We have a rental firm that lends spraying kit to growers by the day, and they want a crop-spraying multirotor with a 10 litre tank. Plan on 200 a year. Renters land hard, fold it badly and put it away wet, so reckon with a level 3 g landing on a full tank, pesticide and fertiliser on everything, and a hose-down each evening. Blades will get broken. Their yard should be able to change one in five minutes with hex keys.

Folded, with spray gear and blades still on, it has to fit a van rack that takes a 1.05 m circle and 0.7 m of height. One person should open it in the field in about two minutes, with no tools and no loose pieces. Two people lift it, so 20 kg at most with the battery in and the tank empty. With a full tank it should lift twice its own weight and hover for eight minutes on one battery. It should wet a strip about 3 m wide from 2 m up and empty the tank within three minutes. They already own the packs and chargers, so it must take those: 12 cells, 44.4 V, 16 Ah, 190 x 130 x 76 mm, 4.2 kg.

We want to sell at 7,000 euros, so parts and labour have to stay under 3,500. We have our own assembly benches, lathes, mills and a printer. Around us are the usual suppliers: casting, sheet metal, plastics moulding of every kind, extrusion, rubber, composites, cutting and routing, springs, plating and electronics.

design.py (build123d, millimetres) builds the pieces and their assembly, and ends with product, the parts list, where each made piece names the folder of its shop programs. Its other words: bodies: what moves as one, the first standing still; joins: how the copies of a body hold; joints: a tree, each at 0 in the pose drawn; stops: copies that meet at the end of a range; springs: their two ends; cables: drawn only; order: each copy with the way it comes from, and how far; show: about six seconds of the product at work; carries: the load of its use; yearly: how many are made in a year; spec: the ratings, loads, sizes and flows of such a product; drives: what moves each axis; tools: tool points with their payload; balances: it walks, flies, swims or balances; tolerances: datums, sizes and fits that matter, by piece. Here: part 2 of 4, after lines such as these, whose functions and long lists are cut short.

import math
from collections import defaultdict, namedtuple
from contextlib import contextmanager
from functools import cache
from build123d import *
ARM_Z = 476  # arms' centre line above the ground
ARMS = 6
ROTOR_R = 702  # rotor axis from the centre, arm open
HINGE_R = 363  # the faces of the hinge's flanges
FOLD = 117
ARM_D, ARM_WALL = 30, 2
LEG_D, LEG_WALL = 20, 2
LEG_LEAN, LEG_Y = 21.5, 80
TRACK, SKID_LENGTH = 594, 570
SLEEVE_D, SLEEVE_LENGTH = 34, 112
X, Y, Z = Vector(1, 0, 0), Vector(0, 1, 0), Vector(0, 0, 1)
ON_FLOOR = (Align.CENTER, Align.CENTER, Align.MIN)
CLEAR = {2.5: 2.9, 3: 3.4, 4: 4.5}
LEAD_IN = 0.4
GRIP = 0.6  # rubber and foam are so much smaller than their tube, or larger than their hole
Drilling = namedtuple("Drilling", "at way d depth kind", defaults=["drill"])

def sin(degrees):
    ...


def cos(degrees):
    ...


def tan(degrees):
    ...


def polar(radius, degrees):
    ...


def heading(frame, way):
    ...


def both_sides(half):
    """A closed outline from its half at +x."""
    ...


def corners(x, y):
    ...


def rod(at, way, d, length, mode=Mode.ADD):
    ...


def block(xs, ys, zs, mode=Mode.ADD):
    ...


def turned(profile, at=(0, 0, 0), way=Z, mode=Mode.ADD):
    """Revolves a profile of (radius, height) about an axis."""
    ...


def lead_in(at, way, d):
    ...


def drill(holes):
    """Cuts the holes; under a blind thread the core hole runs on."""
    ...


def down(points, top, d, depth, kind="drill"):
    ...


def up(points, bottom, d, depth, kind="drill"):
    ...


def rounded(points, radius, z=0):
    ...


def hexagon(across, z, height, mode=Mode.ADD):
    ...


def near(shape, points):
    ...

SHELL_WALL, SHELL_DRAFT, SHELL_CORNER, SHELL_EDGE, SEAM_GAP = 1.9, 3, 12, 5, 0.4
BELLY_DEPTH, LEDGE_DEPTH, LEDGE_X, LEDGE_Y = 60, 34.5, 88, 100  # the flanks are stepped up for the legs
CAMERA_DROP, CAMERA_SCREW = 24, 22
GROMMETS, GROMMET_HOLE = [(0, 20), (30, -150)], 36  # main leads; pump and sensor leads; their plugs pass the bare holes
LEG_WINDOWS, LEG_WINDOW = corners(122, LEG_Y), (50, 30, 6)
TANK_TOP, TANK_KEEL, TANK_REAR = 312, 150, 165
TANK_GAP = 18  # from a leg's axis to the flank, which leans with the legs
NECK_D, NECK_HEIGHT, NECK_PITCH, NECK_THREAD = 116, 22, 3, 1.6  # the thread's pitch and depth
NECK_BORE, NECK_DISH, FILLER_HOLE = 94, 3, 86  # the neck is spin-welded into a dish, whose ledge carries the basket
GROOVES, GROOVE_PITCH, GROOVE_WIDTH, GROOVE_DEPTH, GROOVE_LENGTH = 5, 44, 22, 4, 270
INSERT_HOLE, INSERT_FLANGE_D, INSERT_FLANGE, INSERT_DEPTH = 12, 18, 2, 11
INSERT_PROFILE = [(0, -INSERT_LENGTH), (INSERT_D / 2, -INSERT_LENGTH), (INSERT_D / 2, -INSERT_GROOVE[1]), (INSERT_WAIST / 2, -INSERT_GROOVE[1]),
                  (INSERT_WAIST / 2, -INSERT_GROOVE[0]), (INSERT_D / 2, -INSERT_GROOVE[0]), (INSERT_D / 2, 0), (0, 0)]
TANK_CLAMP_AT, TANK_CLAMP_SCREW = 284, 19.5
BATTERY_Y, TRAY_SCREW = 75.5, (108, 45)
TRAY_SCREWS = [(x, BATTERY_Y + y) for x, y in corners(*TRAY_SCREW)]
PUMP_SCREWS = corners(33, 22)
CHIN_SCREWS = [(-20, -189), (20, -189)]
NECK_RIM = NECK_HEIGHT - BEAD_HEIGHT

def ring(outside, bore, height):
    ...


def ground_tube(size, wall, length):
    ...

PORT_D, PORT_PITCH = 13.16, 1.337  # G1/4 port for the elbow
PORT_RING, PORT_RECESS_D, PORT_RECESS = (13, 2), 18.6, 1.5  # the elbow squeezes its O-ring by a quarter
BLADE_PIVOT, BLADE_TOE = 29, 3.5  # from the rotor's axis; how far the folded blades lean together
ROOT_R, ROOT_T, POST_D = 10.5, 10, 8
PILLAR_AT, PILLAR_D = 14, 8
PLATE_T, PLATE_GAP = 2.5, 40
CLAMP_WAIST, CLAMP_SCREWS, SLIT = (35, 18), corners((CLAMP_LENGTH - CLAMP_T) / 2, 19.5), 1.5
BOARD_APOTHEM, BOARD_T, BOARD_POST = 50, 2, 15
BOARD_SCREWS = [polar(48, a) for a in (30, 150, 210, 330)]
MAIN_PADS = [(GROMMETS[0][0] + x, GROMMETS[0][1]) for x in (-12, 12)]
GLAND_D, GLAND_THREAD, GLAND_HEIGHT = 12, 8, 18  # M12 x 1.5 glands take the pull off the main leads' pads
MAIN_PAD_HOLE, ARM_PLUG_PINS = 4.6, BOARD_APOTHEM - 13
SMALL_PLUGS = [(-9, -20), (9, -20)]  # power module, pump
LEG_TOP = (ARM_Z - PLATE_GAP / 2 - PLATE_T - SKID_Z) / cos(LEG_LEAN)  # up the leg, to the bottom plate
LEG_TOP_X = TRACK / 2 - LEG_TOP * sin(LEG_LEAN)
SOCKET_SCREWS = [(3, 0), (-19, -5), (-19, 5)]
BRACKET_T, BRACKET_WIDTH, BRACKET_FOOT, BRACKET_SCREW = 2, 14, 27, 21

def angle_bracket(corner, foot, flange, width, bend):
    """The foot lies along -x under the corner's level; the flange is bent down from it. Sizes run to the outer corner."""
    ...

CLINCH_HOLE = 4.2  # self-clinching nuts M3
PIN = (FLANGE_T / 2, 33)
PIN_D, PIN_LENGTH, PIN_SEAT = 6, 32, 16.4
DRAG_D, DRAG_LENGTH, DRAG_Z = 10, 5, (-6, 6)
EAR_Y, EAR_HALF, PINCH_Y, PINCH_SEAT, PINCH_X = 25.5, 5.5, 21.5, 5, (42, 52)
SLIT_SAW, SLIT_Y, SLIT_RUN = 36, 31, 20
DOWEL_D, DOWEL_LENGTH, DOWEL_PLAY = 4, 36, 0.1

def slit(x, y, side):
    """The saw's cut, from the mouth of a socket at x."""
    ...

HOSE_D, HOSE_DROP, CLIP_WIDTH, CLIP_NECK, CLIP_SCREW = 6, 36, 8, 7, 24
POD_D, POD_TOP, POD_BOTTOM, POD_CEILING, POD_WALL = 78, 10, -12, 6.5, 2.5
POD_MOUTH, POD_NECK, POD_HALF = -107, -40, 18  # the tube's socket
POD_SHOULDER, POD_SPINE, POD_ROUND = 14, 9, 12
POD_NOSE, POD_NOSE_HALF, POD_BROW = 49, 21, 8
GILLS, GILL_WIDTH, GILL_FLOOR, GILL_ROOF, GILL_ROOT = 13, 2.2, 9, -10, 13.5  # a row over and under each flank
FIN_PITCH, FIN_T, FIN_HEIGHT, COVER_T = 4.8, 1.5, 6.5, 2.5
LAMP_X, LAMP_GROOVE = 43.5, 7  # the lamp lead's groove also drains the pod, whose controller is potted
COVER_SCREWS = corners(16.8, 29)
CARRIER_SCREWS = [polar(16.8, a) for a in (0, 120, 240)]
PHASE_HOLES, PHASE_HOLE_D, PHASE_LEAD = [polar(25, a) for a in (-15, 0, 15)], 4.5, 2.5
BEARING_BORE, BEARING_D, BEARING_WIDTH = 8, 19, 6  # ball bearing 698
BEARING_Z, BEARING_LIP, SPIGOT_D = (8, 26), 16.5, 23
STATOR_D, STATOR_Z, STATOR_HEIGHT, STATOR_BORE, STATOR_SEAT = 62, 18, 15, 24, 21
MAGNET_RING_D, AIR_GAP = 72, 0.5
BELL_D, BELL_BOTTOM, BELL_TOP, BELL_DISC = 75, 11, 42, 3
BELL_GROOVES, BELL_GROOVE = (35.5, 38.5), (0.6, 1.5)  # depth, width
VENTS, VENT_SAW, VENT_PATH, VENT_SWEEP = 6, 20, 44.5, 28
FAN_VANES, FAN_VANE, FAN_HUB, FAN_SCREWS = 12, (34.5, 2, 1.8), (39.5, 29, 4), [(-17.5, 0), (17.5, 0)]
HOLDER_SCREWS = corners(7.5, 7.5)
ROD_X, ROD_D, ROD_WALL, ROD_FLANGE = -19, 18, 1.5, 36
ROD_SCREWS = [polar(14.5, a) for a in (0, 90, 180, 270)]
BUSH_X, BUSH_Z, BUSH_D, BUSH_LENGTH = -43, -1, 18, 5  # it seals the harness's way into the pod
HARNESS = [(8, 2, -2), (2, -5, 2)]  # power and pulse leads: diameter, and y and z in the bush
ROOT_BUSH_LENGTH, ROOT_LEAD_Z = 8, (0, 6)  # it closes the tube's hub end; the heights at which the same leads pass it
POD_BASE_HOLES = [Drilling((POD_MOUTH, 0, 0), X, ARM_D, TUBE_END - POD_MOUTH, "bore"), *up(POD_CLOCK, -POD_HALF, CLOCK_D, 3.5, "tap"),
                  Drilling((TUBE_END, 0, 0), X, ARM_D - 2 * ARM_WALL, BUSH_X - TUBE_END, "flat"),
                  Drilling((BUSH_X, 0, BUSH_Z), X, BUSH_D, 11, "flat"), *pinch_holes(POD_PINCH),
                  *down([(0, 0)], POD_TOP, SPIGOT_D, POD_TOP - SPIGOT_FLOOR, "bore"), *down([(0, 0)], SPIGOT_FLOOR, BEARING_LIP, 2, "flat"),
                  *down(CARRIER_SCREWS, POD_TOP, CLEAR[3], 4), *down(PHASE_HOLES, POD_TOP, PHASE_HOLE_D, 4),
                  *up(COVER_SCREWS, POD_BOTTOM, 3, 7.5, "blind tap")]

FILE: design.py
@cache
def make_pod_base():
    ear_end = POD_MOUTH + 22
    with BuildPart() as base:
        with BuildSketch(Plane.XY.offset(POD_BOTTOM)) as plan:
            Circle(POD_D / 2)
            Rectangle(POD_NOSE, 2 * POD_NOSE_HALF, align=(Align.MIN, Align.CENTER))
            Rectangle(-POD_NECK, 2 * POD_HALF, align=(Align.MAX, Align.CENTER))
            fillet([v for v in plan.vertices() if abs(Vector(v).length - POD_D / 2) < 0.01], 5.5)
            fillet(plan.vertices().group_by(Axis.X)[-1], 5)
        extrude(amount=POD_TOP - POD_BOTTOM)
        split(bisect_by=Plane((POD_NOSE - POD_BROW, 0, POD_TOP), z_dir=(1, 0, 1)), keep=Keep.BOTTOM)
        with BuildSketch(Plane.YZ.offset(POD_MOUTH)) as section:
            Polygon(*both_sides([(POD_HALF, -POD_HALF), (POD_HALF, POD_SHOULDER), (POD_SPINE, POD_SHOULDER), (POD_SPINE, POD_HALF)]), align=None)
            fillet(section.vertices().group_by(Axis.Y)[0], POD_ROUND)
        extrude(amount=POD_NECK - POD_MOUTH)
        for side in (-1, 1):  # the rounding runs out in the neck
            end = Plane((POD_NECK, side * (POD_HALF + 0.5), POD_ROUND - POD_HALF), x_dir=Y * side, z_dir=X * side)
            with BuildSketch(end):
                Rectangle(POD_ROUND / 2, POD_ROUND - 3, align=(Align.MIN, Align.MAX))
                with Locations((POD_ROUND + 0.49, 0)):
                    Circle(POD_ROUND, mode=Mode.SUBTRACT)
            revolve(axis=Axis(end.origin, Z), mode=Mode.SUBTRACT)
        with BuildSketch() as ear:
            Polygon((POD_MOUTH, -EAR_Y), (ear_end, -EAR_Y), (ear_end, -POD_HALF), (ear_end + 8, -POD_HALF), (ear_end + 8, 0), (POD_MOUTH, 0), align=None)
            fillet(near(ear, [(ear_end, -POD_HALF)]), 5.5)
        extrude(amount=EAR_HALF, both=True)
        for level, side in ((GILL_FLOOR, 1), (GILL_ROOF, -1)):
            with BuildSketch(Plane.XY.offset(level)):
                with Locations(((POD_MOUTH + POD_NECK) / 2, 0)), GridLocations(FIN_PITCH, 2 * POD_HALF, GILLS, 2):
                    SlotOverall(2 * (POD_HALF - GILL_ROOT), GILL_WIDTH, rotation=90)
            extrude(amount=side * POD_HALF, mode=Mode.SUBTRACT)
        with BuildSketch(Plane.XY.offset(POD_BOTTOM)) as room:
            Circle(POD_D / 2 - POD_WALL)
            with Locations(COVER_SCREWS):
                Circle(3.5, mode=Mode.SUBTRACT)
            fillet([v for v in room.vertices() if abs(v.Y) > 1 and Vector(v).length > POD_D / 2 - POD_WALL - 0.01], 5.5)
        extrude(amount=POD_CEILING - POD_BOTTOM, mode=Mode.SUBTRACT)
        with BuildSketch(Plane.XY.offset(POD_BOTTOM)):
            SlotCenterPoint((LAMP_X - 6, 0), (LAMP_X, 0), 4.5)
        extrude(amount=LAMP_GROOVE, mode=Mode.SUBTRACT)
        slit(POD_MOUTH, -SLIT_Y, 1)
        lead_in((POD_MOUTH, 0, 0), X, ARM_D)
        drill(POD_BASE_HOLES)
    return base.part


@cache
def make_harness_bush():
    """z points into the pod, and x across it. It is knifed from each hole to its rim, and goes round the finished harness; the cuts close"""
    r = (BUSH_D + GRIP) / 2
    with BuildPart() as bush:
        turned([(0, -1.5), (r + 2, -1.5), (r + 2, 0), (r, 0), (r, BUSH_LENGTH - 2), (r - 0.8, BUSH_LENGTH), (0, BUSH_LENGTH)])
        drill([Drilling((y, z - BUSH_Z, BUSH_LENGTH), -Z, 0.9 * d, 2 * BUSH_LENGTH) for d, y, z in HARNESS])
    return bush.part


@cache
def make_root_bush():
    """z points out along the tube, and x across it. It is knifed like the pod's, and keeps the water in a folded arm's tube out of the hub"""
    r = ARM_D / 2 - ARM_WALL + GRIP / 2
    with BuildPart() as bush:
        turned([(0, 0), (r, 0), (r, ROOT_BUSH_LENGTH - 2), (r - 0.8, ROOT_BUSH_LENGTH), (0, ROOT_BUSH_LENGTH)])
        drill([Drilling((0, level, ROOT_BUSH_LENGTH), -Z, 0.9 * d, 2 * ROOT_BUSH_LENGTH) for (d, *_), level in zip(HARNESS, ROOT_LEAD_Z)])
    return bush.part


@cache
def make_phase_bush():
    """It lines and seals the phase leads' holes, which pass their bullets bare, and is knifed like the harness's; z = 0 lies against the pod's ceiling"""
    r, length = (PHASE_HOLE_D + GRIP) / 2, POD_TOP - POD_CEILING
    with BuildPart() as bush:
        with BuildSketch():
            with Locations((PHASE_HOLES[0][0] + 0.5, 0)):
                SlotOverall(21, 8, rotation=90)
        extrude(amount=-1.5)
        for x, y in PHASE_HOLES:
            turned([(0, 0), (r, 0), (r, length - 0.6), (r - 0.5, length + 1), (0, length + 1)], (x, y, 0))
        drill(up(PHASE_HOLES, -1.5, PHASE_LEAD, length + 3))
    return bush.part


POD_COVER_HOLES = [*up(COVER_SCREWS, -COVER_T, CLEAR[3], COVER_T),
                   *up([(ROD_X + x, y) for x, y in ROD_SCREWS], -COVER_T - FIN_HEIGHT, 3, 6, "blind tap")]


@cache
def make_pod_cover():
    with BuildPart() as cover:
        rod((0, 0, 0), -Z, POD_D, COVER_T)
        with BuildSketch(Plane.XY.offset(-COVER_T)):
            with GridLocations(FIN_PITCH, 0, 15, 1):
                Rectangle(FIN_T, POD_D)
            with Locations([(x, 1.2 * y) for x, y in COVER_SCREWS]):
                Rectangle(2 * FIN_PITCH, 19, mode=Mode.SUBTRACT)
            Rectangle(POD_D, ROD_FLANGE, align=(Align.MAX, Align.CENTER))  # the nozzle rod's pad
            with Locations((ROD_X, 0)):
                Circle(10.5, mode=Mode.SUBTRACT)
            Circle(POD_D / 2, mode=Mode.INTERSECT)
        extrude(amount=-FIN_HEIGHT)
        drill(POD_COVER_HOLES)
    return cover.part


BEARING_TOP = BEARING_Z[1] + BEARING_WIDTH
CARRIER_FLANGE, CARRIER_TOP = 5, BEARING_TOP + 1.5
CARRIER_FOOT = [(SPIGOT_D / 2 - LEAD_IN, BEARING_Z[0]), (SPIGOT_D / 2 - 0.02, BEARING_Z[0] + LEAD_IN), (SPIGOT_D / 2 - 0.02, POD_TOP), (20, POD_TOP)]
CARRIER_STEM = [(20, POD_TOP + CARRIER_FLANGE), (13.5, POD_TOP + CARRIER_FLANGE), (13.5, STATOR_SEAT), (STATOR_BORE / 2 - 0.03, STATOR_SEAT),
                (STATOR_BORE / 2 - 0.03, CARRIER_TOP - LEAD_IN), (STATOR_BORE / 2 - LEAD_IN, CARRIER_TOP)]
SEAT_R = BEARING_D / 2 - 0.005  # a light press, fit M7
CARRIER_BORE = [(BEARING_LIP / 2, CARRIER_TOP), (BEARING_LIP / 2, BEARING_TOP), (SEAT_R, BEARING_TOP),
                (SEAT_R, BEARING_Z[0] + LEAD_IN), (BEARING_D / 2 + LEAD_IN, BEARING_Z[0])]
CARRIER_HOLES = up(CARRIER_SCREWS, POD_TOP, 3, CARRIER_FLANGE, "tap")


@cache
def make_stator_carrier():
    with BuildPart() as carrier:
        turned(CARRIER_FOOT + CARRIER_STEM + CARRIER_BORE)
        drill(CARRIER_HOLES)
    return carrier.part


SPACER = (BEARING_D - 0.1, BEARING_LIP, BEARING_Z[1] - BEARING_Z[0] - BEARING_WIDTH)


@cache
def make_bearing_spacer():
    return ring(*SPACER)


CLIP_GROOVE, CLIP_T = 6, 0.7  # E-clip DIN 6799 6
SHAFT_R, PILOT_D, SHAFT_FLANGE = BEARING_BORE / 2 - 0.01, 8, 3.5  # fit f6: it slides through the inner rings, so no press crosses the balls
PRELOAD_FREE, PRELOAD_GAP = 1.2, 0.7  # a wave washer lifts the shaft against its clip, as the thrust does, and preloads both bearings
BELL_CEILING = BELL_TOP - BELL_DISC
SHAFT_JOURNAL = [(SHAFT_R - LEAD_IN, 5.5), (SHAFT_R, 5.5 + LEAD_IN), (SHAFT_R, BEARING_TOP + PRELOAD_GAP), (5.5, BEARING_TOP + PRELOAD_GAP),
                 (5.5, BELL_CEILING - SHAFT_FLANGE), (14, BELL_CEILING - SHAFT_FLANGE)]
SHAFT_PILOT = [(14, BELL_CEILING), (PILOT_D / 2 - 0.015, BELL_CEILING), (PILOT_D / 2 - 0.015, BELL_TOP + 3 - LEAD_IN), (PILOT_D / 2 - LEAD_IN, BELL_TOP + 3)]
SHAFT_HOLES = down(HOLDER_SCREWS, BELL_CEILING, 3, SHAFT_FLANGE, "tap")


@cache
def make_rotor_shaft():
    with BuildPart() as shaft:
        turned([(0, SHAFT_JOURNAL[0][1]), *SHAFT_JOURNAL, *SHAFT_PILOT, (0, SHAFT_PILOT[-1][1])])
        with Locations((0, 0, BEARING_Z[0] - CLIP_T - 0.05)):
            add(ring(BEARING_D, CLIP_GROOVE, CLIP_T + 0.05), mode=Mode.SUBTRACT)
        drill(SHAFT_HOLES)
    return shaft.part


BELL_INSIDE = [(MAGNET_RING_D / 2 + LEAD_IN, BELL_BOTTOM), (MAGNET_RING_D / 2, BELL_BOTTOM + LEAD_IN), (MAGNET_RING_D / 2, STATOR_Z + STATOR_HEIGHT),
               (35, STATOR_Z + STATOR_HEIGHT), (35, BELL_CEILING), (PILOT_D / 2, BELL_CEILING)]
BELL_HOLES = [*down(HOLDER_SCREWS, BELL_TOP, CLEAR[3], BELL_DISC), *down(FAN_SCREWS, BELL_TOP, 2.4, BELL_DISC)]
BELL_CHAMFER = 1.2


@cache
def make_rotor_bell():
    with BuildPart() as bell:
        turned([*BELL_INSIDE, (PILOT_D / 2, BELL_TOP), (BELL_D / 2 - BELL_CHAMFER, BELL_TOP), (BELL_D / 2, BELL_TOP - BELL_CHAMFER), (BELL_D / 2, BELL_BOTTOM)])
        with Locations([(0, 0, z) for z in BELL_GROOVES]):
            add(ring(POD_D, BELL_D - 2 * BELL_GROOVE[0], BELL_GROOVE[1]), mode=Mode.SUBTRACT)
        with BuildSketch(Plane.XY.offset(BELL_GROOVES[0])):
            with PolarLocations(0, VENTS):
                SlotArc(Edge.make_circle(VENT_PATH, start_angle=0, end_angle=VENT_SWEEP), VENT_SAW)
        extrude(amount=BELL_GROOVE[1], mode=Mode.SUBTRACT)
        drill(BELL_HOLES)
    return bell.part


@cache
def make_motor_fan():
    """z = 0 lies against the bell's ceiling."""
    (reach, thickness, height), (outside, bore, depth) = FAN_VANE, FAN_HUB
    with BuildPart() as fan:
        with BuildSketch():
            with PolarLocations(0, FAN_VANES, start_angle=180 / FAN_VANES):
                Rectangle(reach, thickness, align=(Align.MIN, Align.CENTER))
        extrude(amount=-height)
        rod((0, 0, 0), -Z, outside, depth)
        Hole(bore / 2)
        drill(down(FAN_SCREWS, 0, 1.7, depth))
    return fan.part


HOLDER_T, BLADE_WASHER, POST_ENTRY, BRIDGE_T, BRIDGE_PAD = 4, 0.5, 1.8, 3, 1
# The bush and a hard washer on each face keep the blade's pitch and track; an O-ring inside the lower one, squeezed by a quarter, gives the friction
BLADE_RING, BLADE_RING_GAP, BLADE_SEAT = (8, 2), 1.5, (18, 13.5, 1)
POST_PLAY, POST_FILLET = 0.02, 1  # the posts fit closely in the bridge, which takes its share of the blades' pull
PILLAR_TOP = HOLDER_T + BLADE_RING_GAP + ROOT_T + BLADE_WASHER
HOLDER_HOLES = [*down(HOLDER_SCREWS, HOLDER_T, CLEAR[3], HOLDER_T), *down([(0, 0)], HOLDER_T, PILOT_D, HOLDER_T, "ream"),
                *down([(-PILLAR_AT, 0), (PILLAR_AT, 0)], PILLAR_TOP, 4, 9.5, "blind tap")]
BRIDGE_HOLES = [*up([(-BLADE_PIVOT, 0), (BLADE_PIVOT, 0)], 0, POST_D, POST_ENTRY + 0.2, "bore"),
                *up([(-PILLAR_AT, 0), (PILLAR_AT, 0)], 0, CLEAR[4], BRIDGE_T + BRIDGE_PAD)]


@cache
def make_blade_holder():
    with BuildPart() as holder:
        with BuildSketch() as plan:
            SlotCenterToCenter(2 * BLADE_PIVOT, BLADE_SEAT[0])
            Circle(15)
            fillet(near(plan, corners(12, 9)), 6)
        extrude(amount=HOLDER_T)
        for side in (-1, 1):
            rod((side * PILLAR_AT, 0, 0), Z, PILLAR_D, PILLAR_TOP)
            rod((side * BLADE_PIVOT, 0, 0), Z, POST_D - POST_PLAY, PILLAR_TOP + POST_ENTRY)
        plate = holder.faces().filter_by(Plane.XY).sort_by(Axis.Z)[1]
        fillet([edge for root in plate.inner_wires() for edge in root.edges()], POST_FILLET)
        drill(HOLDER_HOLES)
    return holder.part


@cache
def make_blade_bridge():
    with BuildPart() as bridge:
        with BuildSketch():
            SlotCenterToCenter(2 * BLADE_PIVOT, BLADE_SEAT[0])
        extrude(amount=BRIDGE_T)
        with BuildSketch():
            SlotCenterToCenter(2 * PILLAR_AT + 8, 11)
        extrude(amount=BRIDGE_T + BRIDGE_PAD)
        drill(BRIDGE_HOLES)
    return bridge.part


# ---------------------------------------------------------------- slit collars: axis z, ear toward +x, screw along +y
COLLAR_EAR, COLLAR_SLIT = 5, 2.2


def collar_holes(outside, z):
    x = outside / 2 + 4.5
    return [Drilling((x, -COLLAR_EAR, z), Y, CLEAR[3], COLLAR_EAR - 1), Drilling((x, COLLAR_SLIT / 2, z), Y, 3, COLLAR_EAR - 1, "tap")]


def collar_section(bore, outside, *lugs):
    """lugs: rectangles (x0, x1, y0, y1) that are part of the collar."""
    with BuildSketch() as section:
        Circle(outside / 2)
        for x0, x1, y0, y1 in [(0, outside / 2 + 8.5, -COLLAR_EAR, COLLAR_EAR), *lugs]:
            with Locations((x0, y0)):
                Rectangle(x1 - x0, y1 - y0, align=Align.MIN)
        fillet([v for v in section.vertices() if abs(Vector(v).length - outside / 2) < 0.01], 2.2)
        Circle(bore / 2, mode=Mode.SUBTRACT)
        Rectangle(outside + 10, COLLAR_SLIT, align=(Align.MIN, Align.CENTER), mode=Mode.SUBTRACT)
    return section.sketch


TANK_CLAMP_D, TANK_CLAMP_T, TANK_CLAMP_FOOT = 26, 12, 5
FOOT_X = INSERT_FLANGE - TANK_GAP + TANK_CLAMP_FOOT
TANK_CLAMP_HOLES = [*collar_holes(TANK_CLAMP_D, 0),
                    *[Drilling((FOOT_X, side * TANK_CLAMP_SCREW, 0), -X, CLEAR[4], TANK_CLAMP_FOOT) for side in (-1, 1)]]


@cache
def make_tank_clamp():
    with BuildPart() as clamp:
        extrude(collar_section(LEG_D, TANK_CLAMP_D, (FOOT_X - TANK_CLAMP_FOOT, FOOT_X, -25, 25)), TANK_CLAMP_T / 2, both=True)
        drill(TANK_CLAMP_HOLES)
    return clamp.part


MAST_R, MAST_D, MAST_LENGTH, MAST_SEAT, MAST_BOSS = 208, 4, 110, 20, 31
ARM_RING_D, ARM_RING_T = 35, 10
AERIAL_R, AERIAL_Y, AERIAL_ARM = 191, 55, 5
MAST_SCREW, MAST_SCREW_LENGTH = 27, 5  # its tip bears on the mast
MAST_FOOT_HOLES = [*collar_holes(ARM_RING_D, 0), Drilling((-MAST_BOSS, 0, 0), X, MAST_D + 0.1, MAST_BOSS - MAST_SEAT, "flat"),
                   Drilling((-MAST_SCREW, -COLLAR_EAR, 0), Y, 2.5, 3.5, "tap")]
AERIAL_BRACKET_HOLES = [*collar_holes(ARM_RING_D, 0), Drilling((-AERIAL_ARM / 2, AERIAL_Y, 0), X, 6.2, AERIAL_ARM)]
CUP_OUTSIDE, CUP_DEPTH = [(3.5, -10), (5, -2), (15, 0), (15, 2)], 10


@cache
def make_mast_foot():
    with BuildPart() as foot:
        extrude(collar_section(ARM_D, ARM_RING_D, (-MAST_BOSS, 0, -5, 5)), ARM_RING_T / 2, both=True)
        drill(MAST_FOOT_HOLES)
    return foot.part


@cache
def make_aerial_bracket():
    with BuildPart() as bracket:
        extrude(collar_section(ARM_D, ARM_RING_D, (-AERIAL_ARM / 2, AERIAL_ARM / 2, 0, AERIAL_Y + 7)), ARM_RING_T / 2, both=True)
        drill(AERIAL_BRACKET_HOLES)
    return bracket.part


@cache
def make_mast():
    with BuildPart() as mast:
        Cylinder(MAST_D / 2, MAST_LENGTH, align=ON_FLOOR)
    return mast.part


@cache
def make_mast_cup():
    with BuildPart() as cup:
        turned([(0, -CUP_DEPTH), *CUP_OUTSIDE, (0, CUP_OUTSIDE[-1][1])])
        drill(up([(0, 0)], -CUP_DEPTH, MAST_D + 0.1, CUP_DEPTH))
    return cup.part


# ---------------------------------------------------------------- nozzle rods
ROD_LENGTH, ROD_SEAT, ROD_SOCKET_LENGTH, ROD_FLANGE_T = 180, 16, 58, 5
ROD_WINDOW = (125, 26, 8)  # the hose's way in: height above the lower end, length, width
ROD_SOCKET_OUTSIDE = [(10.5, -ROD_SOCKET_LENGTH), (11, 0.5 - ROD_SOCKET_LENGTH), (11.5, -ROD_FLANGE_T), (ROD_FLANGE / 2, -ROD_FLANGE_T), (ROD_FLANGE / 2, 0)]
ROD_SOCKET_INSIDE = [(8, 0), (8, -ROD_SEAT), (ROD_D / 2 + 0.05, -ROD_SEAT), (ROD_D / 2 + 0.05, LEAD_IN - ROD_SOCKET_LENGTH), (ROD_D / 2 + LEAD_IN, -ROD_SOCKET_LENGTH)]
ROD_SOCKET_HOLES = down(ROD_SCREWS, 0, CLEAR[3], ROD_FLANGE_T)
NOZZLE_CLAMP_D, NOZZLE_NECK = 22, 7.5
NOZZLE_STEM_D, NOZZLE_STEM = 14, 24  # in the rod
NOZZLE_THREAD = 16  # the nozzle is screwed into the clamp's lower half, M16 x 1.5, up to its shoulder; the fan is aimed before the rod is pinched
NOZZLE_CLAMP_BORES = [*down([(0, 0)], NOZZLE_NECK, ROD_D, NOZZLE_NECK, "bore"), *down([(0, 0)], 0, NOZZLE_THREAD, NOZZLE_NECK, "tap")]
NOZZLE_CLAMP_HOLES = collar_holes(NOZZLE_CLAMP_D, NOZZLE_NECK / 2)


@cache
def make_rod_socket():
    with BuildPart() as socket:
        turned(ROD_SOCKET_OUTSIDE + ROD_SOCKET_INSIDE)
        drill(ROD_SOCKET_HOLES)
    return socket.part


@cache
def make_nozzle_rod():
    height, length, width = ROD_WINDOW
    with BuildPart() as tube:
        add(ground_tube(ROD_D, ROD_WALL, ROD_LENGTH))
        with BuildSketch(Plane.YZ):
            with Locations((0, height)):
                SlotOverall(length, width, rotation=90)
        extrude(amount=-ROD_D, mode=Mode.SUBTRACT)
    return tube.part


@cache
def make_nozzle_clamp():
    with BuildPart() as clamp:
        with Locations((0, 0, -NOZZLE_NECK)):
            add(ring(NOZZLE_CLAMP_D, NOZZLE_THREAD, NOZZLE_NECK))
        block((0, NOZZLE_CLAMP_D), (-COLLAR_SLIT / 2, COLLAR_SLIT / 2), (-NOZZLE_NECK, 0), Mode.SUBTRACT)
        extrude(collar_section(ROD_D, NOZZLE_CLAMP_D), NOZZLE_NECK)
        drill(NOZZLE_CLAMP_HOLES)
    return clamp.part


# ---------------------------------------------------------------- landing gear
LEG_LENGTH, LEG_SOCKET_LENGTH, LEG_SOCKET_D, LEG_SOCKET_LUG = 447, 40, 26, 24
LEG_SAW, LEG_SAW_AT = 50, (-32, -25)  # the slit opens the bore over its whole depth
LEG_BOLT_Z, LEG_BOLT_SEAT = -23, 12  # a bolt through socket and leg carries the tank whatever the pinch does
LEG_BOLT = Drilling((0, -LEG_BOLT_SEAT, LEG_BOLT_Z), Y, 3.1, 2 * LEG_BOLT_SEAT)
LEG_HOLES = [Drilling((0, -LEG_D / 2, LEG_TOP - LEG_D / 2 + LEG_BOLT_Z), Y, LEG_BOLT.d, LEG_D)]
SOCKET_TOP = Plane((0, 0, 0), x_dir=(cos(LEG_LEAN), 0, -sin(LEG_LEAN)), z_dir=(sin(LEG_LEAN), 0, cos(LEG_LEAN)))
LEG_PINCH = Drilling((-16, -7, 6 - LEG_SOCKET_LENGTH), Y, CLEAR[3], 7)
LEG_SOCKET_HOLES = [*up([(0, 0)], -LEG_SOCKET_LENGTH, LEG_D, LEG_SOCKET_LENGTH - LEG_TOP + LEG_D / 2 + LEG_LENGTH, "bore"),
                    Drilling(Vector(LEG_PINCH.at) - Y * 5, Y, 6.5, 5, "flat"), LEG_PINCH, Drilling(Vector(LEG_PINCH.at) + Y * (LEG_PINCH.depth + SLIT / 2), Y, 3, 10.5, "tap"),
                    *[Drilling((0, side * LEG_SOCKET_D / 2, LEG_BOLT_Z), Y * -side, 9, LEG_SOCKET_D / 2 - LEG_BOLT_SEAT, "flat") for side in (-1, 1)], LEG_BOLT,
                    *[Drilling(SOCKET_TOP.from_local_coords((x, y, 0)), -SOCKET_TOP.z_dir, 3, 7, "blind tap") for x, y in SOCKET_SCREWS]]
TEE_D, TEE_LENGTH, TEE_HEIGHT, TEE_BOLT, TEE_WEB = 26, 47, 38, 18, 4.5
TEE_BOLTS = [(-TEE_BOLT, TEE_BOLT), (TEE_BOLT, TEE_BOLT)]
TEE_CORE, TEE_FLOOR, TEE_DRAW = 18.8, 6, 65
TEE_SEATS = [Drilling((-TEE_LENGTH / 2, 0, 0), X, LEG_D, TEE_LENGTH + 2, "ream"),
             Drilling((0, TEE_HEIGHT, 0), -Y, LEG_D + 0.1, TEE_HEIGHT - 1, "ream")]  # wider, as the jaws close further there


@cache
def make_leg():
    with BuildPart() as leg:
        add(ground_tube(LEG_D, LEG_WALL, LEG_LENGTH))
        drill(LEG_HOLES)
    return leg.part


@cache
def make_skid():
    return ground_tube(LEG_D, LEG_WALL, SKID_LENGTH)


@cache
def make_skid_sleeve():
    return ring(SLEEVE_D, LEG_D - GRIP, SLEEVE_LENGTH)


def leg_socket_section(across, lug):
    with BuildSketch() as section:
        with BuildLine():
            barrel = CenterArc((0, 0), across / 2, -100, 200)
            Polyline(barrel @ 1, (-lug, across / 2 - 4.1), (-lug, 4.1 - across / 2), barrel @ 0)
        make_face()
        fillet(section.vertices().group_by(Axis.X)[0], 3)
    return section.sketch


BOOT_T = 3  # foam closes the shell's window round each socket


@cache
def make_leg_boot():
    length, width, corner = LEG_WINDOW
    axis = LEG_TOP_X + (LEDGE_DEPTH - SHELL_WALL / 2 - PLATE_GAP / 2 - PLATE_T) * tan(LEG_LEAN) - LEG_WINDOWS[0][0]
    stretch = 1 / cos(LEG_LEAN) - 1
    with BuildPart() as boot:
        with BuildSketch():
            RectangleRounded(length + GRIP, width + GRIP, corner)
            with Locations((axis + stretch * LEG_SOCKET_D / 2, 0)):
                add(leg_socket_section(LEG_SOCKET_D - GRIP, LEG_SOCKET_LUG + stretch * (LEG_SOCKET_LUG + LEG_SOCKET_D / 2) - GRIP / 2), mode=Mode.SUBTRACT)
        extrude(amount=BOOT_T)
    return boot.part


@cache
def make_leg_socket():
    with BuildPart() as socket:
        with BuildSketch(Plane.XY.offset(-LEG_SOCKET_LENGTH)):
            add(leg_socket_section(LEG_SOCKET_D, LEG_SOCKET_LUG))
        extrude(amount=2 * LEG_SOCKET_LENGTH, dir=Z)
        split(bisect_by=SOCKET_TOP, keep=Keep.BOTTOM)
        with BuildSketch(Plane.XZ):
            SlotCenterPoint((LEG_SAW_AT[0], -LEG_SOCKET_LENGTH), LEG_SAW_AT, LEG_SAW)
        extrude(amount=SLIT / 2, both=True, mode=Mode.SUBTRACT)
        lead_in((0, 0, -LEG_SOCKET_LENGTH), Z, LEG_D)
        drill(LEG_SOCKET_HOLES)
    return socket.part


@cache
def tee_room(way):
    """A seat as it is moulded, with draft: the skid's from each end (along x), or the leg's (along y) with the slit."""
    start = TEE_FLOOR if way[1] else 0
    with BuildPart() as room:
        turned([(0, start), (TEE_CORE / 2, start), (TEE_CORE / 2 + TEE_DRAW * tan(0.6), TEE_DRAW), (0, TEE_DRAW)], way=way)
        if way[1]:
            block((-TEE_LENGTH / 2 - 2, TEE_LENGTH / 2 + 2), (0, TEE_DRAW), (-SLIT / 2, SLIT / 2))
    return room.part


@cache
def skid_tee_blank():
    with BuildPart() as tee:
        rod((-TEE_LENGTH, 0, 0), X, TEE_D, 2 * TEE_LENGTH)
        rod((0, 0, 0), Y, TEE_D, 2 * TEE_HEIGHT)
        with BuildSketch():
            with Locations((0, TEE_HEIGHT)):
                Rectangle(TEE_LENGTH, 2 * TEE_HEIGHT, align=(Align.CENTER, Align.MAX))
        extrude(amount=TEE_D, taper=1.5, mode=Mode.INTERSECT)
        extrude(rounded(both_sides([(TEE_BOLT + 4.5, 2), (TEE_BOLT + 4.5, TEE_BOLT + 4), (9, TEE_HEIGHT - 4)]), 3), TEE_WEB, taper=2)
        drill(down(TEE_BOLTS, TEE_WEB, CLEAR[3], TEE_WEB))
        mirror(about=Plane.XY)
        for way in (X, -X, Y):
            add(tee_room(tuple(way)), mode=Mode.SUBTRACT)
    return tee.part


@cache
def make_skid_tee():
    with BuildPart() as tee:
        add(skid_tee_blank())
        drill(TEE_SEATS)
    return tee.part


# ---------------------------------------------------------------- what the tank carries
BATTERY, STRAP = (190, 130, 76), (20, 1)
BATTERY_STOP_X, BATTERY_STOP = BATTERY[0] / 2 + 1, ((0, 0), 19, 18, 2 * TRAY_SCREW[1] + 16, 90)  # an angle each side guides and keeps the pack
BATTERY_STOP_HOLES = down([(BATTERY_STOP_X - TRAY_SCREW[0], side * TRAY_SCREW[1]) for side in (-1, 1)], 0, CLEAR[4], BRACKET_T)
TRAY_Z = TANK_TOP + INSERT_FLANGE
TRAY_HOLES = down(TRAY_SCREWS, PLATE_T, CLEAR[4], PLATE_T)
RADAR_SIZE, RADAR_T, RADAR_Y, RADAR_DROP, RADAR_SCREW = 72, 18, -202, 41, 20
RADAR_BRACKET = ((0, 0), 20, RADAR_DROP + 8, 54, 90)
RADAR_BRACKET_HOLES = [*down([(RADAR_Y - y, x) for x, y in CHIN_SCREWS], 0, CLEAR[4], BRACKET_T),
                       *[Drilling((-BRACKET_T, side * RADAR_SCREW, -RADAR_DROP), X, CLEAR[3], BRACKET_T) for side in (-1, 1)]]


@cache
def make_battery_tray():
    with BuildPart() as tray:
        with BuildSketch(Plane((0, BATTERY_Y, 0))):
            RectangleRounded(2 * TRAY_SCREW[0] + 16, BATTERY[1] + 24, 20)
            with GridLocations(2 * GROOVE_PITCH, BATTERY[1] + 2, 2, 2):
                SlotOverall(STRAP[0] + 6, 5, mode=Mode.SUBTRACT)
            with GridLocations(60, 56, 3, 2):
                RectangleRounded(44, 40, 8, mode=Mode.SUBTRACT)
        extrude(amount=PLATE_T)
        drill(TRAY_HOLES)
    return tray.part


@cache
def make_battery_stop():
    with BuildPart() as stop:
        angle_bracket(*BATTERY_STOP)
        drill(BATTERY_STOP_HOLES)
    return stop.part


@cache
def make_radar_bracket():
    with BuildPart() as bracket:
        angle_bracket(*RADAR_BRACKET)
        drill(RADAR_BRACKET_HOLES)
    return bracket.part


# ---------------------------------------------------------------- bought: fasteners and bearings
@cache
def make_cap_screw(d, length):
    head, key = {2.5: (4.5, 2), 3: (5.5, 2.5)}[d]
    with BuildPart() as screw:
        turned([(0, -length), (0.38 * d, -length), (d / 2, 0.12 * d - length), (d / 2, 0), (head / 2, 0), (head / 2, 0.9 * d), (0.45 * head, d), (0, d)])
        hexagon(key, 0.45 * d, d, Mode.SUBTRACT)
    return screw.part


@cache
def make_button_screw(d, length):
    with BuildPart() as screw:
        turned([(0, -length), (0.38 * d, -length), (d / 2, 0.12 * d - length), (d / 2, 0), (0.95 * d, 0), (0.95 * d, 0.55 * d), (0, 0.55 * d)])
        fillet(screw.edges().sort_by(Axis.Z)[-1], 0.48 * d)
        hexagon({3: 2, 4: 2.5}[d], 0.2 * d, d, Mode.SUBTRACT)
    return screw.part


SHORT_M = 3  # thread, major diameter
SHORT_L = 10  # length
SHORT_AF = 5.5  # width across flats


def make_short_standoff(length):
    up = (Align.CENTER, Align.CENTER, Align.MIN)
    with BuildPart() as standoff:
        Cylinder(0.59 * SHORT_AF, length, align=up)
        chamfer(standoff.edges().filter_by(GeomType.CIRCLE), 0.08 * SHORT_AF)  # turned ends, which cut the hexagon's corners
        with BuildSketch():
            RegularPolygon(SHORT_AF / 2, 6, major_radius=False, rotation=30)
        extrude(amount=length, mode=Mode.INTERSECT)
        Cylinder(SHORT_M / 2, length, align=up, mode=Mode.SUBTRACT)  # the thread runs right through, at its major diameter
    return standoff.part


LONG_M = 3  # thread, major diameter
LONG_L = 15  # length
LONG_AF = 5.5  # width across flats
LONG_DEPTH = 7.5  # thread depth from each end; half of L where it runs right through


def make_long_standoff():
    up = (Align.CENTER, Align.CENTER, Align.MIN)
    with BuildPart() as standoff:
        Cylinder(0.59 * LONG_AF, LONG_L, align=up)
        chamfer(standoff.edges().filter_by(GeomType.CIRCLE), 0.08 * LONG_AF)  # turned ends, which cut the hexagon's corners
        with BuildSketch():
            RegularPolygon(LONG_AF / 2, 6, major_radius=False, rotation=30)
        extrude(amount=LONG_L, mode=Mode.INTERSECT)
        with Locations((0, 0, 0), (0, 0, LONG_L - LONG_DEPTH)):
            Cylinder(LONG_M / 2, LONG_DEPTH, align=up, mode=Mode.SUBTRACT)  # threads, at their major diameter
    return standoff.part


@cache
def make_aerial_nut():
    with BuildPart() as nut:
        hexagon(10, 0, 3.2)
        Hole(3)
    return nut.part


@cache
def make_lock_nut():
    with BuildPart() as nut:
        hexagon(5.5, 0, 2.4)
        turned([(0, 2.4), (2.6, 2.4), (2.2, 4), (0, 4)])
        Hole(1.5)
    return nut.part


PIN_HOLES = up([(0, 0)], -PIN_LENGTH, 4, 9, "blind tap")


@cache
def make_hinge_pin():
    with BuildPart() as pin:
        rod((0, 0, 0), Z, 8, 2.5)
        rod((0, 0, 0), -Z, PIN_D - 0.03, PIN_LENGTH)
        chamfer(pin.edges().sort_by(Axis.Z)[0], LEAD_IN)
        hexagon(2.5, 0.5, 3, Mode.SUBTRACT)
        drill(PIN_HOLES)
    return pin.part


@cache
def make_drag_screw():
    with BuildPart() as screw:
        rod((0, 0, 0), Z, DRAG_D, DRAG_LENGTH)
        chamfer(screw.edges().filter_by(GeomType.CIRCLE), 0.6)
        hexagon(5, DRAG_LENGTH - 3, 4, Mode.SUBTRACT)
    return screw.part


@cache
def make_tapping_screw(d, length, head, height):
    with BuildPart() as screw:
        turned([(0, -length), (0.25 * d, -length), (d / 2, 0.5 * d - length), (d / 2, 0), (head / 2, 0), (head / 2, height), (0, height)])
        fillet(screw.edges().sort_by(Axis.Z)[-1], height / 2)
        with BuildSketch(Plane.XY.offset(height)):
            Rectangle(d, 0.5)
            Rectangle(0.5, d)
        extrude(amount=-height / 2, mode=Mode.SUBTRACT)
    return screw.part

@cache
def make_clinch_nut():
    with BuildPart() as nut:
        turned([(1.5, -0.9), (CLINCH_HOLE / 2, -0.9), (CLINCH_HOLE / 2, 0), (3.15, 0), (3.15, 1.5), (1.5, 1.5)])
    return nut.part


@cache
def make_o_ring(bore, cord):
    with BuildPart() as o_ring:
        Torus((bore + cord) / 2, cord / 2)
    return o_ring.part


MAIN_LEAD = 6


@cache
def make_gland():
    with BuildPart() as gland:
        rod((0, 0, -GLAND_THREAD), Z, GLAND_D, GLAND_THREAD + 6)
        hexagon(15, 0, 4)
        hexagon(15, 6, 7)
        turned([(0, 13), (7.4, 13), (7, GLAND_HEIGHT - 2), (5, GLAND_HEIGHT), (0, GLAND_HEIGHT)])
        Hole(MAIN_LEAD / 2)
    return gland.part


@cache
def make_gland_nut():
    with BuildPart() as nut:
        hexagon(17, 0, 5)
        Hole(GLAND_D / 2)
    return nut.part


@cache
def make_latch_dowel():
    with BuildPart() as dowel:
        Cylinder(DOWEL_D / 2, DOWEL_LENGTH, align=ON_FLOOR)
        chamfer(dowel.edges().filter_by(GeomType.CIRCLE), 0.25)
    return dowel.part


@cache
def make_shaft_clip():
    with BuildPart() as clip:
        add(ring(12, CLIP_GROOVE, CLIP_T))
        block((0, 6), (-2.6, 2.6), (0, CLIP_T), Mode.SUBTRACT)
    return clip.part


@cache
def make_tank_boss():
    """z = 0 is its outer face."""
    with BuildPart() as boss:
        rod((0, 0, 0), -Z, INSERT_FLANGE_D, INSERT_FLANGE)
        rod((0, 0, 0), -Z, INSERT_HOLE - 0.2, INSERT_FLANGE + INSERT_DEPTH)
        turned(INSERT_PROFILE, mode=Mode.SUBTRACT)
    return boss.part


@cache
def make_tank_insert():
    with BuildPart() as insert:
        turned(INSERT_PROFILE)
        Hole(2)
    return insert.part


@cache
def make_grommet(hole, wall, groove):
    bore, seat, rim = hole / 2 - wall, hole / 2, hole / 2 + wall
    with BuildPart() as grommet:
        turned([(bore, -wall), (rim, -wall), (rim, 0), (seat, 0), (seat, groove), (rim, groove), (rim, groove + wall), (bore, groove + wall)])
    return grommet.part


MAIN_LEADS = ((MAIN_LEAD, -9, 0), (MAIN_LEAD, 9, 0))  # diameter, and x and y in the grommet
FRONT_LEADS = ((5, 5, 3), (2, 6, -5), (3.5, -5, 3), (3, -1, -5))  # pump's power and pulse, radar, flow meter


@cache
def make_blind_grommet(leads):
    """Its groove pinches the shell, and its diaphragm is pierced tight for each lead."""
    with BuildPart() as grommet:
        add(make_grommet(GROMMET_HOLE + GRIP, 2, SHELL_WALL - 0.4))
        rod((0, 0, 0), Z, GROMMET_HOLE - 1, 1.5)
        drill([Drilling((x, y, 0), Z, d, 2) for d, x, y in leads])
    return grommet.part


# ---------------------------------------------------------------- bought: motor parts and electrics
@cache
def make_stator():
    with BuildPart() as stator:
        with BuildSketch():
            Circle(20)
            with PolarLocations(25, 24):
                Rectangle(11, 2.4)
            with PolarLocations(STATOR_D / 2 - 0.5, 24):
                Rectangle(2, 6)
            Circle(STATOR_D / 2, mode=Mode.INTERSECT)
            Circle(16, mode=Mode.SUBTRACT)
        extrude(amount=STATOR_HEIGHT)
        with BuildSketch(Plane.XY.offset(-2.5)):  # the coils
            with PolarLocations(25, 24):
                Rectangle(8, 5)
        extrude(amount=STATOR_HEIGHT + 5)
        with Locations((0, 0, STATOR_SEAT - STATOR_Z)):
            add(ring(34, STATOR_BORE, 10))
    return stator.part


@cache
def make_magnet_ring():
    with BuildPart() as magnets:
        add(ring(MAGNET_RING_D - 0.06, STATOR_D + 2 * AIR_GAP, STATOR_HEIGHT))
        with PolarLocations(STATOR_D / 2, 28):
            Box(6, 1.2, STATOR_HEIGHT, align=ON_FLOOR, mode=Mode.SUBTRACT)
    return magnets.part


ESC_INLET, ESC_T = -24, 6
SIGNAL_PLUG, PHASE_PLUG, SOCKET_DEPTH, SOCKET_PITCH = (3, 7, 10), (5, 15, 12), 4, 6
PHASE_SOCKET, LAMP_SOCKET = (Plane((ESC_INLET + 6, 0, z), x_dir=Z, z_dir=X) for z in (8.7, 13.4))


@cache
def make_lead_plug(thickness, width, length):
    """z = 0 is the mouth of its socket; a bevelled corner keys it."""
    with BuildPart() as plug:
        block((-thickness / 2, thickness / 2), (-width / 2, width / 2), (-SOCKET_DEPTH, length - SOCKET_DEPTH))
        chamfer(plug.edges().filter_by(Axis.Z).sort_by_distance((thickness, width, 0))[0], 1)
    return plug.part


@cache
def make_speed_controller():
    with BuildPart() as controller:
        extrude(rounded([(ESC_INLET, -21), (28, -21), (28, 21), (ESC_INLET, 21)], 6), ESC_T)
        block((ESC_INLET, ESC_INLET + 6), (-9, 9), (0, 16))
        for side in (-1, 1):  # capacitors
            rod((-16, side * 14, ESC_T + 4), X, 10, 22)
        with Locations((14, 0, ESC_T)), GridLocations(7, 8, 2, 3):  # transistors
            Box(5, 6, 1, align=ON_FLOOR)
        add([PHASE_SOCKET * make_lead_plug(*PHASE_PLUG), LAMP_SOCKET * make_lead_plug(*SIGNAL_PLUG)], mode=Mode.SUBTRACT)
    return controller.part


@cache
def make_pod_lamp():
    with BuildPart() as lamp:
        extrude(rounded(corners(4, 16), 2.5), -11)
    return lamp.part


@cache
def make_pod_lamp_lens():
    with BuildPart() as lens:
        block((4, 5), (-13, 13), (-10.5, -1.5))
        with Locations((5, 0, -6)), GridLocations(0, 7.5, 1, 3):
            Box(1, 6, 6)
    return lens.part


FLIGHT_CONTROLLER, RECEIVER, POWER_MODULE, BUS_HUB = (72, 46, 14, 6), (52, 40, 12, 3), (50, 34, 15, 2), (46, 36, 13, 3)  # sizes, sockets at each end
ARM_PLUG, SMALL_PLUG, MAIN_PLUG = (30, 16, 8), (10, 5, 12), (30, 50, 14)  # mated pairs
PLUG_PAD = 2


def case_socket(size, side, k):
    length, width, height, count = size
    return Plane((side * length / 2, (k - (count - 1) / 2) * SOCKET_PITCH, height / 2), x_dir=Y, z_dir=X * side)


@cache
def make_case(size):
    """A cased board, with a bank of sockets in each end."""
    length, width, height, count = size
    with BuildPart() as case:
        extrude(rounded(corners(length / 2, width / 2), 3), height)
        chamfer(case.edges().group_by(Axis.Z)[-1], 1)
        add([case_socket(size, side, k) * make_lead_plug(*SIGNAL_PLUG) for side in (-1, 1) for k in range(count)], mode=Mode.SUBTRACT)
    return case.part


@cache
def make_plug(length, width, height):
    with BuildPart() as plug:
        Box(length, width, height, align=ON_FLOOR)
        chamfer(plug.edges().group_by(Axis.Z)[-1].sort_by(SortBy.LENGTH)[-1], 1.5)  # the key
    return plug.part


@cache
def make_plug_pad():
    with BuildPart() as pad:
        Box(*MAIN_PLUG[:2], PLUG_PAD, align=ON_FLOOR)
    return pad.part


@cache
def make_distribution_board():
    with BuildPart() as board:
        hexagon_points = [polar(BOARD_APOTHEM / cos(30), 30 + 60 * k) for k in range(ARMS)]
        extrude(rounded(hexagon_points, 0), BOARD_T)
        drill([*down(BOARD_SCREWS, BOARD_T, 3.2, BOARD_T), *down(MAIN_PADS, BOARD_T, MAIN_PAD_HOLE, BOARD_T)])
        with PolarLocations(ARM_PLUG_PINS, ARMS), GridLocations(0, 7.2, 1, 2):  # the pins of the XT60 sockets
            Hole(2.7 / 2)
        with Locations(SMALL_PLUGS), GridLocations(5, 0, 2, 1):  # and of the XT30 sockets
            Hole(1.8 / 2)
    return board.part


@cache
def make_battery():
    with BuildPart() as battery:
        Box(*BATTERY, align=ON_FLOOR)
        fillet(battery.edges(), 4)
    return battery.part


@cache
def make_battery_strap():
    width, thickness = STRAP
    with BuildPart() as strap:
        with BuildSketch(Plane.YZ) as loop:
            for grow, mode in ((thickness, Mode.ADD), (0, Mode.SUBTRACT)):
                outline = rounded(both_sides([(BATTERY[1] / 2 + grow, -grow), (BATTERY[1] / 2 + grow, PLATE_T + BATTERY[2] + grow)]), 0)
                add(outline.fillet_2d(4 + grow, outline.vertices().group_by(Axis.Y)[-1]), mode=mode)
        extrude(loop.sketch, width / 2, both=True)
    return strap.part


ANTENNA_D, ANTENNA_T, ANTENNA_BOOT = 72, 13, 4


@cache
def make_satellite_antenna():
    with BuildPart() as antenna:
        Cylinder(ANTENNA_D / 2, ANTENNA_T, align=ON_FLOOR)
        fillet(antenna.edges().filter_by(GeomType.CIRCLE), 6)
        turned([(0, ANTENNA_T), (24, ANTENNA_T), (22, ANTENNA_T + 2), (0, ANTENNA_T + 2)])
        turned([(0, -3), (3.5, -3), (3.5, 1), (2.5, ANTENNA_BOOT), (0, ANTENNA_BOOT)], (0, -ANTENNA_D / 2, ANTENNA_T / 2), -Y)
    return antenna.part


AERIAL_STUD = 11


@cache
def make_whip_aerial():
    with BuildPart() as aerial:
        turned([(0, -125), (2.5, -125), (3.5, -122), (4.5, -30), (5, -28), (5, 0), (3, 0), (3, AERIAL_STUD), (0, AERIAL_STUD)])
    return aerial.part


CAMERA, CAMERA_LAMP_X, CAMERA_LAMP_D = (110, 34, 24), 38, 18


@cache
def make_camera():
    width, height, depth = CAMERA
    with BuildPart() as camera:
        with BuildSketch():
            SlotOverall(width, height)
            Polygon(*both_sides([(30, height / 2 - 1), (23, height / 2 + 4)]), align=None)
        extrude(amount=depth)
        with BuildSketch(Plane.XY.offset(depth)):
            SlotOverall(width - 7, height - 7)
        extrude(amount=-2, mode=Mode.SUBTRACT)
        turned([(0, depth - 2), (10, depth - 2), (10, depth), (7, depth), (7, depth + 7), (5, depth + 7), (4, depth + 5), (0, depth + 5)])
        drill([*down([(-CAMERA_LAMP_X, 0), (CAMERA_LAMP_X, 0)], depth, CAMERA_LAMP_D, 6), *up([(-CAMERA_SCREW, 0), (CAMERA_SCREW, 0)], 0, 3, 8)])
    return camera.part


@cache
def make_camera_lamp():
    with BuildPart() as lamp:
        Cylinder(CAMERA_LAMP_D / 2, 6, align=ON_FLOOR)
        fillet(lamp.edges().sort_by(Axis.Z)[-1], 2)
    return lamp.part


@cache
def make_radar():
    with BuildPart() as radar:
        extrude(rounded(corners(RADAR_SIZE / 2, RADAR_SIZE / 2), 5), RADAR_T)
        extrude(rounded(corners(RADAR_SIZE / 2 - 3.5, RADAR_SIZE / 2 - 3.5), 6, RADAR_T), -2, mode=Mode.SUBTRACT)
        drill(up([(-RADAR_SCREW, 0), (RADAR_SCREW, 0)], 0, 3, 8))
    return radar.part


@cache
def make_radome():
    with BuildPart() as radome:
        extrude(rounded(corners(RADAR_SIZE / 2 - 3.5, RADAR_SIZE / 2 - 3.5), 6, RADAR_T - 2), 3)
        chamfer(radome.edges().group_by(Axis.Z)[-1], 0.8)
    return radome.part


# ---------------------------------------------------------------- bought: the liquid's way
PUMP_AXIS, PUMP_FOOT, PUMP_PORT = 29, 4, (42, 48)
SUCTION_D, ELBOW_DROP, ELBOW_REACH, ELBOW_THREAD, ELBOW_BORE = 10, 16, 24, 11, 9
HOSE_ENTRY = 12  # how far a hose goes into its socket
FITTING_REACH, METER_REACH, Y_SPREAD = 21, 34, 6.5


def through_ports(reach, y, z, left=SUCTION_D):
    """A passage along x, with a hose's socket at each end."""
    return [Drilling((-reach, y, z), X, 0.7 * left, 2 * reach), Drilling((-reach, y, z), X, left, HOSE_ENTRY), Drilling((reach, y, z), -X, SUCTION_D, HOSE_ENTRY)]


@cache
def make_pump():
    with BuildPart() as pump:
        extrude(rounded(corners(39, 29), 5), PUMP_FOOT)
        block((-14, 14), (-29, 29), (0, 10))
        rod((0, -55, PUMP_AXIS), Y, 48, 80)
        extrude(Plane((0, 25, PUMP_AXIS), x_dir=X, z_dir=Y) * rounded(corners(27, 27), 9), 42)
        rod((-PUMP_PORT[0], PUMP_PORT[1], PUMP_AXIS), X, 15, 2 * PUMP_PORT[0])
        rod((0, -56, PUMP_AXIS), Y, 43, 50, Mode.SUBTRACT)
        rod((0, -6, PUMP_AXIS), Y, 6.05, 28, Mode.SUBTRACT)
        drill([*up(PUMP_SCREWS, 0, CLEAR[4], PUMP_FOOT), *through_ports(PUMP_PORT[0], PUMP_PORT[1], PUMP_AXIS, HOSE_D)])
    return pump.part


@cache
def make_pump_rotor():
    with BuildPart() as rotor:
        rod((0, -53, PUMP_AXIS), Y, 42, 46.9)
        rod((0, -7, PUMP_AXIS), Y, 6, 28)
    return rotor.part


@cache
def make_outlet_elbow():
    with BuildPart() as elbow:
        rod((0, 0, 0), -Z, PORT_D, ELBOW_THREAD)
        rod((0, 0, 0), Z, PORT_RECESS_D + 4, 2)
        hexagon(19, 0, 6)
        rod((0, 0, 0), Z, 16, ELBOW_DROP + 9)
        rod((0, 0, ELBOW_DROP), X, 17, ELBOW_REACH)
        drill([Drilling((0, 0, -ELBOW_THREAD), Z, ELBOW_BORE, ELBOW_THREAD + ELBOW_DROP + 4),
               *[Drilling((ELBOW_REACH, 0, ELBOW_DROP), -X, d, depth) for d, depth in ((7, ELBOW_REACH), (SUCTION_D, HOSE_ENTRY))]])
    return elbow.part


THIMBLE_D, THIMBLE_LENGTH, BASKET_DEPTH, BASKET_FLOOR = 11, 36, 36, 48


def mesh_windows(count, width, bottom, top):
    with BuildSketch(Plane.XY.offset(bottom)) as windows:
        Circle(NECK_D)
        with PolarLocations(0, count):
            Rectangle(NECK_D + 1, width, align=(Align.MIN, Align.CENTER), mode=Mode.SUBTRACT)
    extrude(windows.sketch, top - bottom, dir=Z, mode=Mode.SUBTRACT)


@cache
def make_sump_strainer():
    """It stands in the elbow's mouth, and comes out with it."""
    r = THIMBLE_D / 2
    with BuildPart() as thimble:
        turned([(3.5, -6), (ELBOW_BORE / 2, -6), (ELBOW_BORE / 2, 0), (r, 0), (r, THIMBLE_LENGTH), (0, THIMBLE_LENGTH), (0, THIMBLE_LENGTH - 1.5), (3.5, THIMBLE_LENGTH - 1.5)])
        mesh_windows(3, 1.5, 2, THIMBLE_LENGTH - 3)
    return thimble.part


@cache
def make_filler_basket():
    rim, waist, floor, wall = NECK_BORE / 2 - 0.4, FILLER_HOLE / 2 - 1, BASKET_FLOOR / 2, 1.5
    with BuildPart() as basket:
        turned([(0, -BASKET_DEPTH), (floor, -BASKET_DEPTH), (waist, -NECK_DISH), (rim, -NECK_DISH), (rim, NECK_RIM), (rim - wall, NECK_RIM),
                (rim - wall, wall - NECK_DISH), (waist - 1, wall - NECK_DISH), (floor - 1, wall - BASKET_DEPTH), (0, wall - BASKET_DEPTH)])
        mesh_windows(8, 3, 3 - BASKET_DEPTH, -NECK_DISH - 3)
    return basket.part


METER_SCREWS, METER_LID = corners(13, 13), 12


@cache
def make_flow_meter():
    with BuildPart() as meter:
        turned([(0, -9), (19, -9), (19, 6.5), (18.4, 7), (19, 7.5), (19, 9), (16, METER_LID), (13, METER_LID), (13, 10.5), (9, 10.5), (8, 16), (0, 16)])
        for x, y in METER_SCREWS:
            rod((x, y, -9), Z, 8, METER_LID + 9)
        drill(down(METER_SCREWS, METER_LID, 1.7, 8))
        rod((-METER_REACH, 0, 0), X, 13.5, 2 * METER_REACH)
        drill(through_ports(METER_REACH, 0, 0))
    return meter.part


def push_in(ports):
    """The body of a push-in fitting; each port is the start of its barrel and its direction."""
    with BuildPart() as fitting:
        for at, way in ports:
            turned([(0, -1), (5, -1), (5, 5), (6.4, 7), (6.4, FITTING_REACH - 3), (0, FITTING_REACH - 3)], at, way)
        if any(Vector(at).length for at, way in ports):
            Box(2 * Y_SPREAD + 12, 12, 10)
            rod((-Y_SPREAD, 0, 0), X, 3.5, 2 * Y_SPREAD, Mode.SUBTRACT)
        drill([Drilling(Vector(at) - way * 2, way, 4, FITTING_REACH) for at, way in ports])
        for d, depth in ((HOSE_D, HOSE_ENTRY), (8, 8)):
            drill([Drilling(Vector(at) + way * FITTING_REACH, -way, d, depth) for at, way in ports])
    return fitting.part


@cache
def make_collet():
    with BuildPart() as collet:
        turned([(HOSE_D / 2, -5), (4, -5), (4, 0), (6.25, 0), (6.25, 3), (HOSE_D / 2, 3)])
    return collet.part


UNION_PORTS = [((0, 0, 0), Z), ((0, 0, 0), -Z)]
TEE_PORTS = [*UNION_PORTS, ((0, 0, 0), X)]
Y_PORTS = [((0, 0, 0), -Z), ((-Y_SPREAD, 0, 0), Z), ((Y_SPREAD, 0, 0), Z)]
VALVE_DROP, NOZZLE_CAP_DROP, NOZZLE_TIP = 31, 52, 78


@cache
def make_nozzle_body():
    """With its anti-drip valve toward -x."""
    with BuildPart() as nozzle:
        rod((0, 0, -1), Z, NOZZLE_STEM_D, NOZZLE_STEM + 1)
        rod((0, 0, -0.5), -Z, NOZZLE_THREAD, NOZZLE_NECK)
        rod((0, 0, -NOZZLE_NECK), -Z, NOZZLE_CLAMP_D - 1, 3)
        turned([(0, -NOZZLE_NECK - 3), (13, -NOZZLE_NECK - 3), (13, -14), (8, -14), (8, -44), (10, -45), (10, -62), (0, -62)])
        turned([(0, -12), (8, -12), (11, -9), (11, 11), (15.5, 11), (15.5, 27), (13, 30), (9.5, 30), (9, 41), (7.5, 43), (0, 43)], (0, 0, -VALVE_DROP), -X)
        with BuildSketch(Plane((-12, 0, -VALVE_DROP), z_dir=-X)):
            with PolarLocations(15.5, 8, start_angle=22.5):
                Circle(1.3)
        extrude(amount=14)
        drill([*down([(0, 0)], NOZZLE_STEM, HOSE_D, HOSE_ENTRY), *down([(0, 0)], NOZZLE_STEM, 4, NOZZLE_STEM + NOZZLE_TIP)])
    return nozzle.part


@cache
def make_nozzle_cap():
    top = -NOZZLE_CAP_DROP
    with BuildPart() as cap:
        with BuildSketch(Plane.YZ):
            add(rounded(both_sides([(20, top - 20), (20, top - 5), (14, top - 1)]), 1.5))
        extrude(amount=1.5, both=True)
        turned([(0, top), (14.5, top), (15.5, top - 1), (15.5, top - 8), (14.5, top - 9), (14, top - 15), (10.5, top - 18), (9.5, -NOZZLE_TIP), (0, -NOZZLE_TIP)])
        drill([*down([(0, 0)], top, 20, 10), *down([(0, 0)], top, 1.5, 30), *up([(0, 0)], -NOZZLE_TIP, 11, 4)])
    return cap.part


# ---------------------------------------------------------------- fitting: each copy's place, body, joins and step
PLACES, BODIES, JOINS, JOINTS, STOPS, SPRINGS, DRIVES = defaultdict(list), defaultdict(list, frame=[]), [], [], [], [], []
ORDER = []
BENCHES = [ORDER]
WORLD, HUB = Location(), Pos(0, 0, ARM_Z)
ARM = [HUB * Rot(0, 0, k * 360 / ARMS) for k in range(ARMS)]
HINGE = [arm * Pos(HINGE_R, 0) for arm in ARM]


def swung(k, degrees):
    return HINGE[k] * Pos(*PIN) * Rot(0, 0, degrees) * Pos(-PIN[0], -PIN[1])


OUTER = [swung(k, FOLD) for k in range(ARMS)]
POD = [outer * Pos(ROTOR_R - HINGE_R, 0) for outer in OUTER]
EAR_DOWN = Rot(0, 90, 0)  # a slit collar on an arm


def aim(at, way, x_dir=None):
    return Plane(at, x_dir=x_dir, z_dir=way).location


def copy(piece, place, body="frame"):
    PLACES[piece].append(place)
    name = f"{piece}-{len(PLACES[piece])}"
    BODIES[body].append(name)
    return name


def step(names, way, travel):
    BENCHES[-1].append({"put": names, "from": way, "travel": travel} if BENCHES[-1] else {"put": names})


def put(piece, place, way=Z, travel=40, body="frame", **joins):
    """Fits a copy, which comes from "way" in its own coordinates; joins: kind=copy, or kind=[copies]."""
    name = copy(piece, place, body)
    step([name], heading(place, way), travel)
    for kind, others in joins.items():
        JOINS.extend([name, other, kind] for other in ([others] if isinstance(others, str) else others))
    return name


def with_it(piece, place, body="frame", join=None):
    """A further part of the unit that was fitted last."""
    name, parts = copy(piece, place, body), BENCHES[-1][-1]["put"]
    parts.append(name)
    if join:
        JOINS.append([name, parts[0], join])
    return name


def screws(piece, frame, points, z, way=Z, body="frame"):
    """Screws or nuts that bear on the level z of a frame, and come from "way"."""
    step([copy(piece, frame * aim((x, y, z), way), body) for x, y in points], heading(frame, way), 22)


def screw_in(piece, frame, hole, body="frame"):
    return put(piece, frame * aim(hole.at, -hole.way), travel=18, body=body)


@contextmanager
def aside(name, way, travel):
    """What is fitted inside this block is built on the bench, and then goes in as one."""
    BENCHES.append([])
    yield
    steps = BENCHES.pop()
    first = not BENCHES[-1]
    BENCHES[-1] += [{"group": name, "steps": steps}, {"put": ["@" + name], **({} if first else {"from": way, "travel": travel})}]


def joint(name, kind, on, frame, axis=Z, **more):
    JOINTS.append({"name": name, "type": kind, "on": on, "moves": name, "at": frame.position, "axis": heading(frame, axis), **more})


def numbered(name, value):
    return {f"{name} {k + 1}": value for k in range(ARMS)}
